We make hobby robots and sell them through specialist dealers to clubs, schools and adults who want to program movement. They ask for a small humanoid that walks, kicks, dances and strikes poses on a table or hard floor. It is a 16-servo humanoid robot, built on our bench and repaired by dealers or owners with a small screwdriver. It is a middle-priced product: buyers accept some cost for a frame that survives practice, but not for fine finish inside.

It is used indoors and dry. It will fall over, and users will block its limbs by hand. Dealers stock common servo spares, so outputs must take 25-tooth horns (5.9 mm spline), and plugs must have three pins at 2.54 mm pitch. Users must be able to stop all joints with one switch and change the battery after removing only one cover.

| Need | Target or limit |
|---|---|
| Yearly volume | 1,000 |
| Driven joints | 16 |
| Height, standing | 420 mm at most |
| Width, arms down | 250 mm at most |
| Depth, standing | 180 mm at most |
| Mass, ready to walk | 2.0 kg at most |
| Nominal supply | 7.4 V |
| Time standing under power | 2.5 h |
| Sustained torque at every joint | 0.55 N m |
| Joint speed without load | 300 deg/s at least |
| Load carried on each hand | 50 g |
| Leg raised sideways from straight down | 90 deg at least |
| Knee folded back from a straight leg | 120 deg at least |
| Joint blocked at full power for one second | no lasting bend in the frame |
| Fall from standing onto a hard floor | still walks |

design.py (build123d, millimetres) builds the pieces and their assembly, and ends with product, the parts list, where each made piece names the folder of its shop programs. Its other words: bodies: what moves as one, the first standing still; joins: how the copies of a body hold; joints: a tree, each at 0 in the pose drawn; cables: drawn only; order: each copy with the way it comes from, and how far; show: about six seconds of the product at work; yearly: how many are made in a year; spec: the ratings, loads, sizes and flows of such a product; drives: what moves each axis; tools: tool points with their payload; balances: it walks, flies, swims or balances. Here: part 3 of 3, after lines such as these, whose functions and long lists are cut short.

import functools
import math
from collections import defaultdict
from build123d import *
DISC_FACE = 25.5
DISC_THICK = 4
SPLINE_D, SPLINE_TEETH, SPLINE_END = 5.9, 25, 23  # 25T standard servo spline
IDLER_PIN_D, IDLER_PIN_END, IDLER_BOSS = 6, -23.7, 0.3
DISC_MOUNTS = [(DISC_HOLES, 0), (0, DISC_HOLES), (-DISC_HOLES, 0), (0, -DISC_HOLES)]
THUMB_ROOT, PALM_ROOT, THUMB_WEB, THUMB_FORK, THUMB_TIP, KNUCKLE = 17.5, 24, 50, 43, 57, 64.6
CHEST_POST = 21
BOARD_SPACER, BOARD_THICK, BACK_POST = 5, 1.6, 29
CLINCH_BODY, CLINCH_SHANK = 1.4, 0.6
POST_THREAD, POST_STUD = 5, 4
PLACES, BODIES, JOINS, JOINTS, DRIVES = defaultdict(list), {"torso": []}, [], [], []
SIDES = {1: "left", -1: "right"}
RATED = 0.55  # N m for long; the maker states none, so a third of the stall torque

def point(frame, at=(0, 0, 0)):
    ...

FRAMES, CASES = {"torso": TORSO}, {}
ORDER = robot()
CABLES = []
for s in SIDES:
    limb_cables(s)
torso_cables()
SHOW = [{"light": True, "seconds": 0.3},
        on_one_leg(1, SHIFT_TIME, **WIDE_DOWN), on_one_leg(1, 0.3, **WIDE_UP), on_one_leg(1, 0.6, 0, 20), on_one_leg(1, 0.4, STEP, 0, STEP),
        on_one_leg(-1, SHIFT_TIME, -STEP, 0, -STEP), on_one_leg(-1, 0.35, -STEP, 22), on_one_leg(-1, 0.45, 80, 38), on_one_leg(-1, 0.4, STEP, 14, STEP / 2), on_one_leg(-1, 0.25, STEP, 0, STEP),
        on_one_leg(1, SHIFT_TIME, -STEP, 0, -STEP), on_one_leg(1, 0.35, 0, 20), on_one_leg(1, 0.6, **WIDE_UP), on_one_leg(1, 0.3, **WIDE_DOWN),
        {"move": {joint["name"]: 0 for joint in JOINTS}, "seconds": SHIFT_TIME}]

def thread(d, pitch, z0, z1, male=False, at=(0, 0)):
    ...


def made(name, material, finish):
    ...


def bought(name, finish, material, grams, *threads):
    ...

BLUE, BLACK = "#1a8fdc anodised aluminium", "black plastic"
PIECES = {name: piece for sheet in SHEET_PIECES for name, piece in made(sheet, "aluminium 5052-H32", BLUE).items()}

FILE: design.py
PIECES |= made("Sole pad", "rubber", "black rubber") | made("Helmet", "ABS", "#2f78b4 plastic") | made("Visor", "PC", "#15171c clear plastic") | made("Head base", "ABS", BLACK)
PIECES |= made("Battery pad", "foam", "black foam") | made("Eye board", "FR4", "black plastic") | made("Controller board", "FR4", "green plastic")
for kind, name in (("Servo", "LD-2015 dual-shaft digital servo 7.4 V, 17 kg cm, 180 deg"), ("Knee servo", "LD-2701 dual-shaft digital servo 7.4 V, 17 kg cm, 270 deg, with the 42 cm lead")):
    PIECES[f"{kind} case"] = bought(name, "#202124 plastic", "PA6-GF30", 58.6, thread(3, 0.5, IDLER_PIN_END, IDLER_PIN_END + 6.5))
    PIECES[f"{kind} output"] = bought(name, "steel", "stainless steel 304", 1.4, thread(3, 0.5, SPLINE_END, SPLINE_END - 7))
# Disc, frame and spacer screws carry a locking patch, which their names leave out
PIECES |= {
    "Drive disc": bought("round servo horn 25T, 20 mm", BLACK, "PA6-GF30", 1.5),
    "Idler disc": bought("round servo idler horn, 20 mm", BLACK, "acetal (POM)", 1.4),
    "Shoulder disc": bought("round aluminium servo horn 25T, 20 mm, four M2 holes", "black anodised aluminium", "aluminium 6061-T6", 3.3,
                            *(thread(2, 0.4, DISC_FACE, DISC_FACE - DISC_THICK, at=at) for at in DISC_MOUNTS)),
    "Disc screw": bought("thin head screw M3x6, cross recess", "blackened steel", "cold-heading steel C10C", 0.5, thread(3, 0.5, 0, -6, True)),
    "Shoulder screw": {"bought": "ISO7045 M3x8", "finish": "nickel steel"},
    "Idler screw": bought("thin washer head screw M3x5, 7 mm head", "nickel steel", "cold-heading steel C10C", 0.5, thread(3, 0.5, 0, -5, True)),
    "Tapping screw": {"bought": "TAPPING 2x6", "finish": "nickel steel"},
    "Helmet screw": {"bought": "TAPPING 2x10", "finish": "nickel steel"},
    "Web screw": {"bought": "ISO7045 M2x6", "finish": "nickel steel"},
    "Frame screw": {"bought": "ISO7045 M2x4", "finish": "nickel steel"},
    "Spacer screw": {"bought": "ISO7045 M2x3", "finish": "nickel steel"},
    "Clinch nut": bought("self-clinching nut M2 SMPS, knurled shank, for a 3.65 hole", "steel", "stainless steel 303", 0.3, thread(2, 0.4, CLINCH_BODY, -CLINCH_SHANK)),
    **{f"{place} tie": bought("cable tie 2 x 100, cut off", BLACK, "PA6", 0.15) | {"flexible": True} for place in ("Hip", "Knee", "Ankle", "Arm", "Wrap", "Lead", "Post", "Socket")},
    "Grommet": bought("oval grommet for a 22 x 12 hole in 1 mm sheet", "black rubber", "rubber", 0.4),
    "Chest post": bought(f"hex standoff M2 x {CHEST_POST}, female both ends", "aluminium", "aluminium 6061-T6", 0.7, thread(2, 0.4, 0, POST_THREAD), thread(2, 0.4, CHEST_POST, CHEST_POST - POST_THREAD)),
    "Board spacer": bought(f"hex standoff M2 x {BOARD_SPACER}, tapped through", "aluminium", "aluminium 6061-T6", 0.15, thread(2, 0.4, 0, BOARD_SPACER)),
    "Back post": bought(f"hex standoff M2 x {BACK_POST}, male and female, with a screwdriver slot across the female end", "aluminium", "aluminium 6061-T6", 1.1, thread(2, 0.4, 0, -POST_STUD, True), thread(2, 0.4, BACK_POST, BACK_POST - POST_THREAD)),
    "Battery": bought("lithium polymer battery 2S 7.4 V 2000 mAh 25C, with a 40 A protection board inside that balances the cells and has its own thermistor", "#d8d8dc plastic", "PVC", 112),
    "Battery strap": bought("hook and loop strap 12 mm", "black fabric", "fabric", 1.5) | {"flexible": True},
    "Speaker": bought("speaker 28 mm 8 ohm 2 W with adhesive gasket", BLACK, "ABS", 6),
    "Power switch": bought("miniature toggle switch for boards, 3 A 28 V DC", "nickel steel", "PA6", 4),
    "MP3 module": bought("DFPlayer Mini MP3 module 5 V with memory card", "#23262b plastic", "FR4", 4),
    "Radio module": bought("2.4 GHz gamepad and Bluetooth serial module 3.3 V", "#1d4fa0 plastic", "FR4", 2),
    "Servo header": bought("pin header 3 x 12, 2.54 mm, 3 A", BLACK, "PBT-GF30", 2.5),
    "Servo plug": bought("JR servo plug, 3 pins, 3 A", BLACK, "PA6", 0.4),
    "Battery socket": bought("XT60 lead socket 35 A, 60 A peak", BLACK, "PA6", 3.3),
    "Battery plug": bought("XT60 plug 35 A, 60 A peak", BLACK, "PA6", 3.3),
    "Small socket": bought("JST PH socket, 2 pins, 2 A", "white plastic", "PA6", 0.2),
    "Small plug": bought("JST PH plug, 2 pins, 2 A", "white plastic", "PA6", 0.1),
    "Speaker socket": bought("JST XH socket, 2 pins, 3 A", "white plastic", "PA6", 0.3),
    "Speaker plug": bought("JST XH plug, 2 pins, 3 A", "white plastic", "PA6", 0.2),
}

product = {
    "name": "16-servo humanoid robot",
    "yearly": 1000,
    "pieces": PIECES,
    "bodies": BODIES,
    "joins": JOINS,
    "joints": JOINTS,
    "drives": DRIVES,
    "tools": [{"on": f"Hand-{k + 1}", "at": point(FRAMES[f"{side} forearm"], (0, 0, -KNUCKLE)), "payload_kg": 0.05} for k, side in enumerate(SIDES.values())],
    "balances": True,  # it walks: stored moves keep its weight over the standing sole, with no sensor and no balance control
    "cables": CABLES,
    "order": ORDER,
    "show": SHOW,
    "spec": {"grams": 1650, "volts": 7.4, "run_hours": 2.5,
             "loads": [{"joint": joint["name"], "newton_metres": RATED} for joint in JOINTS]},
}
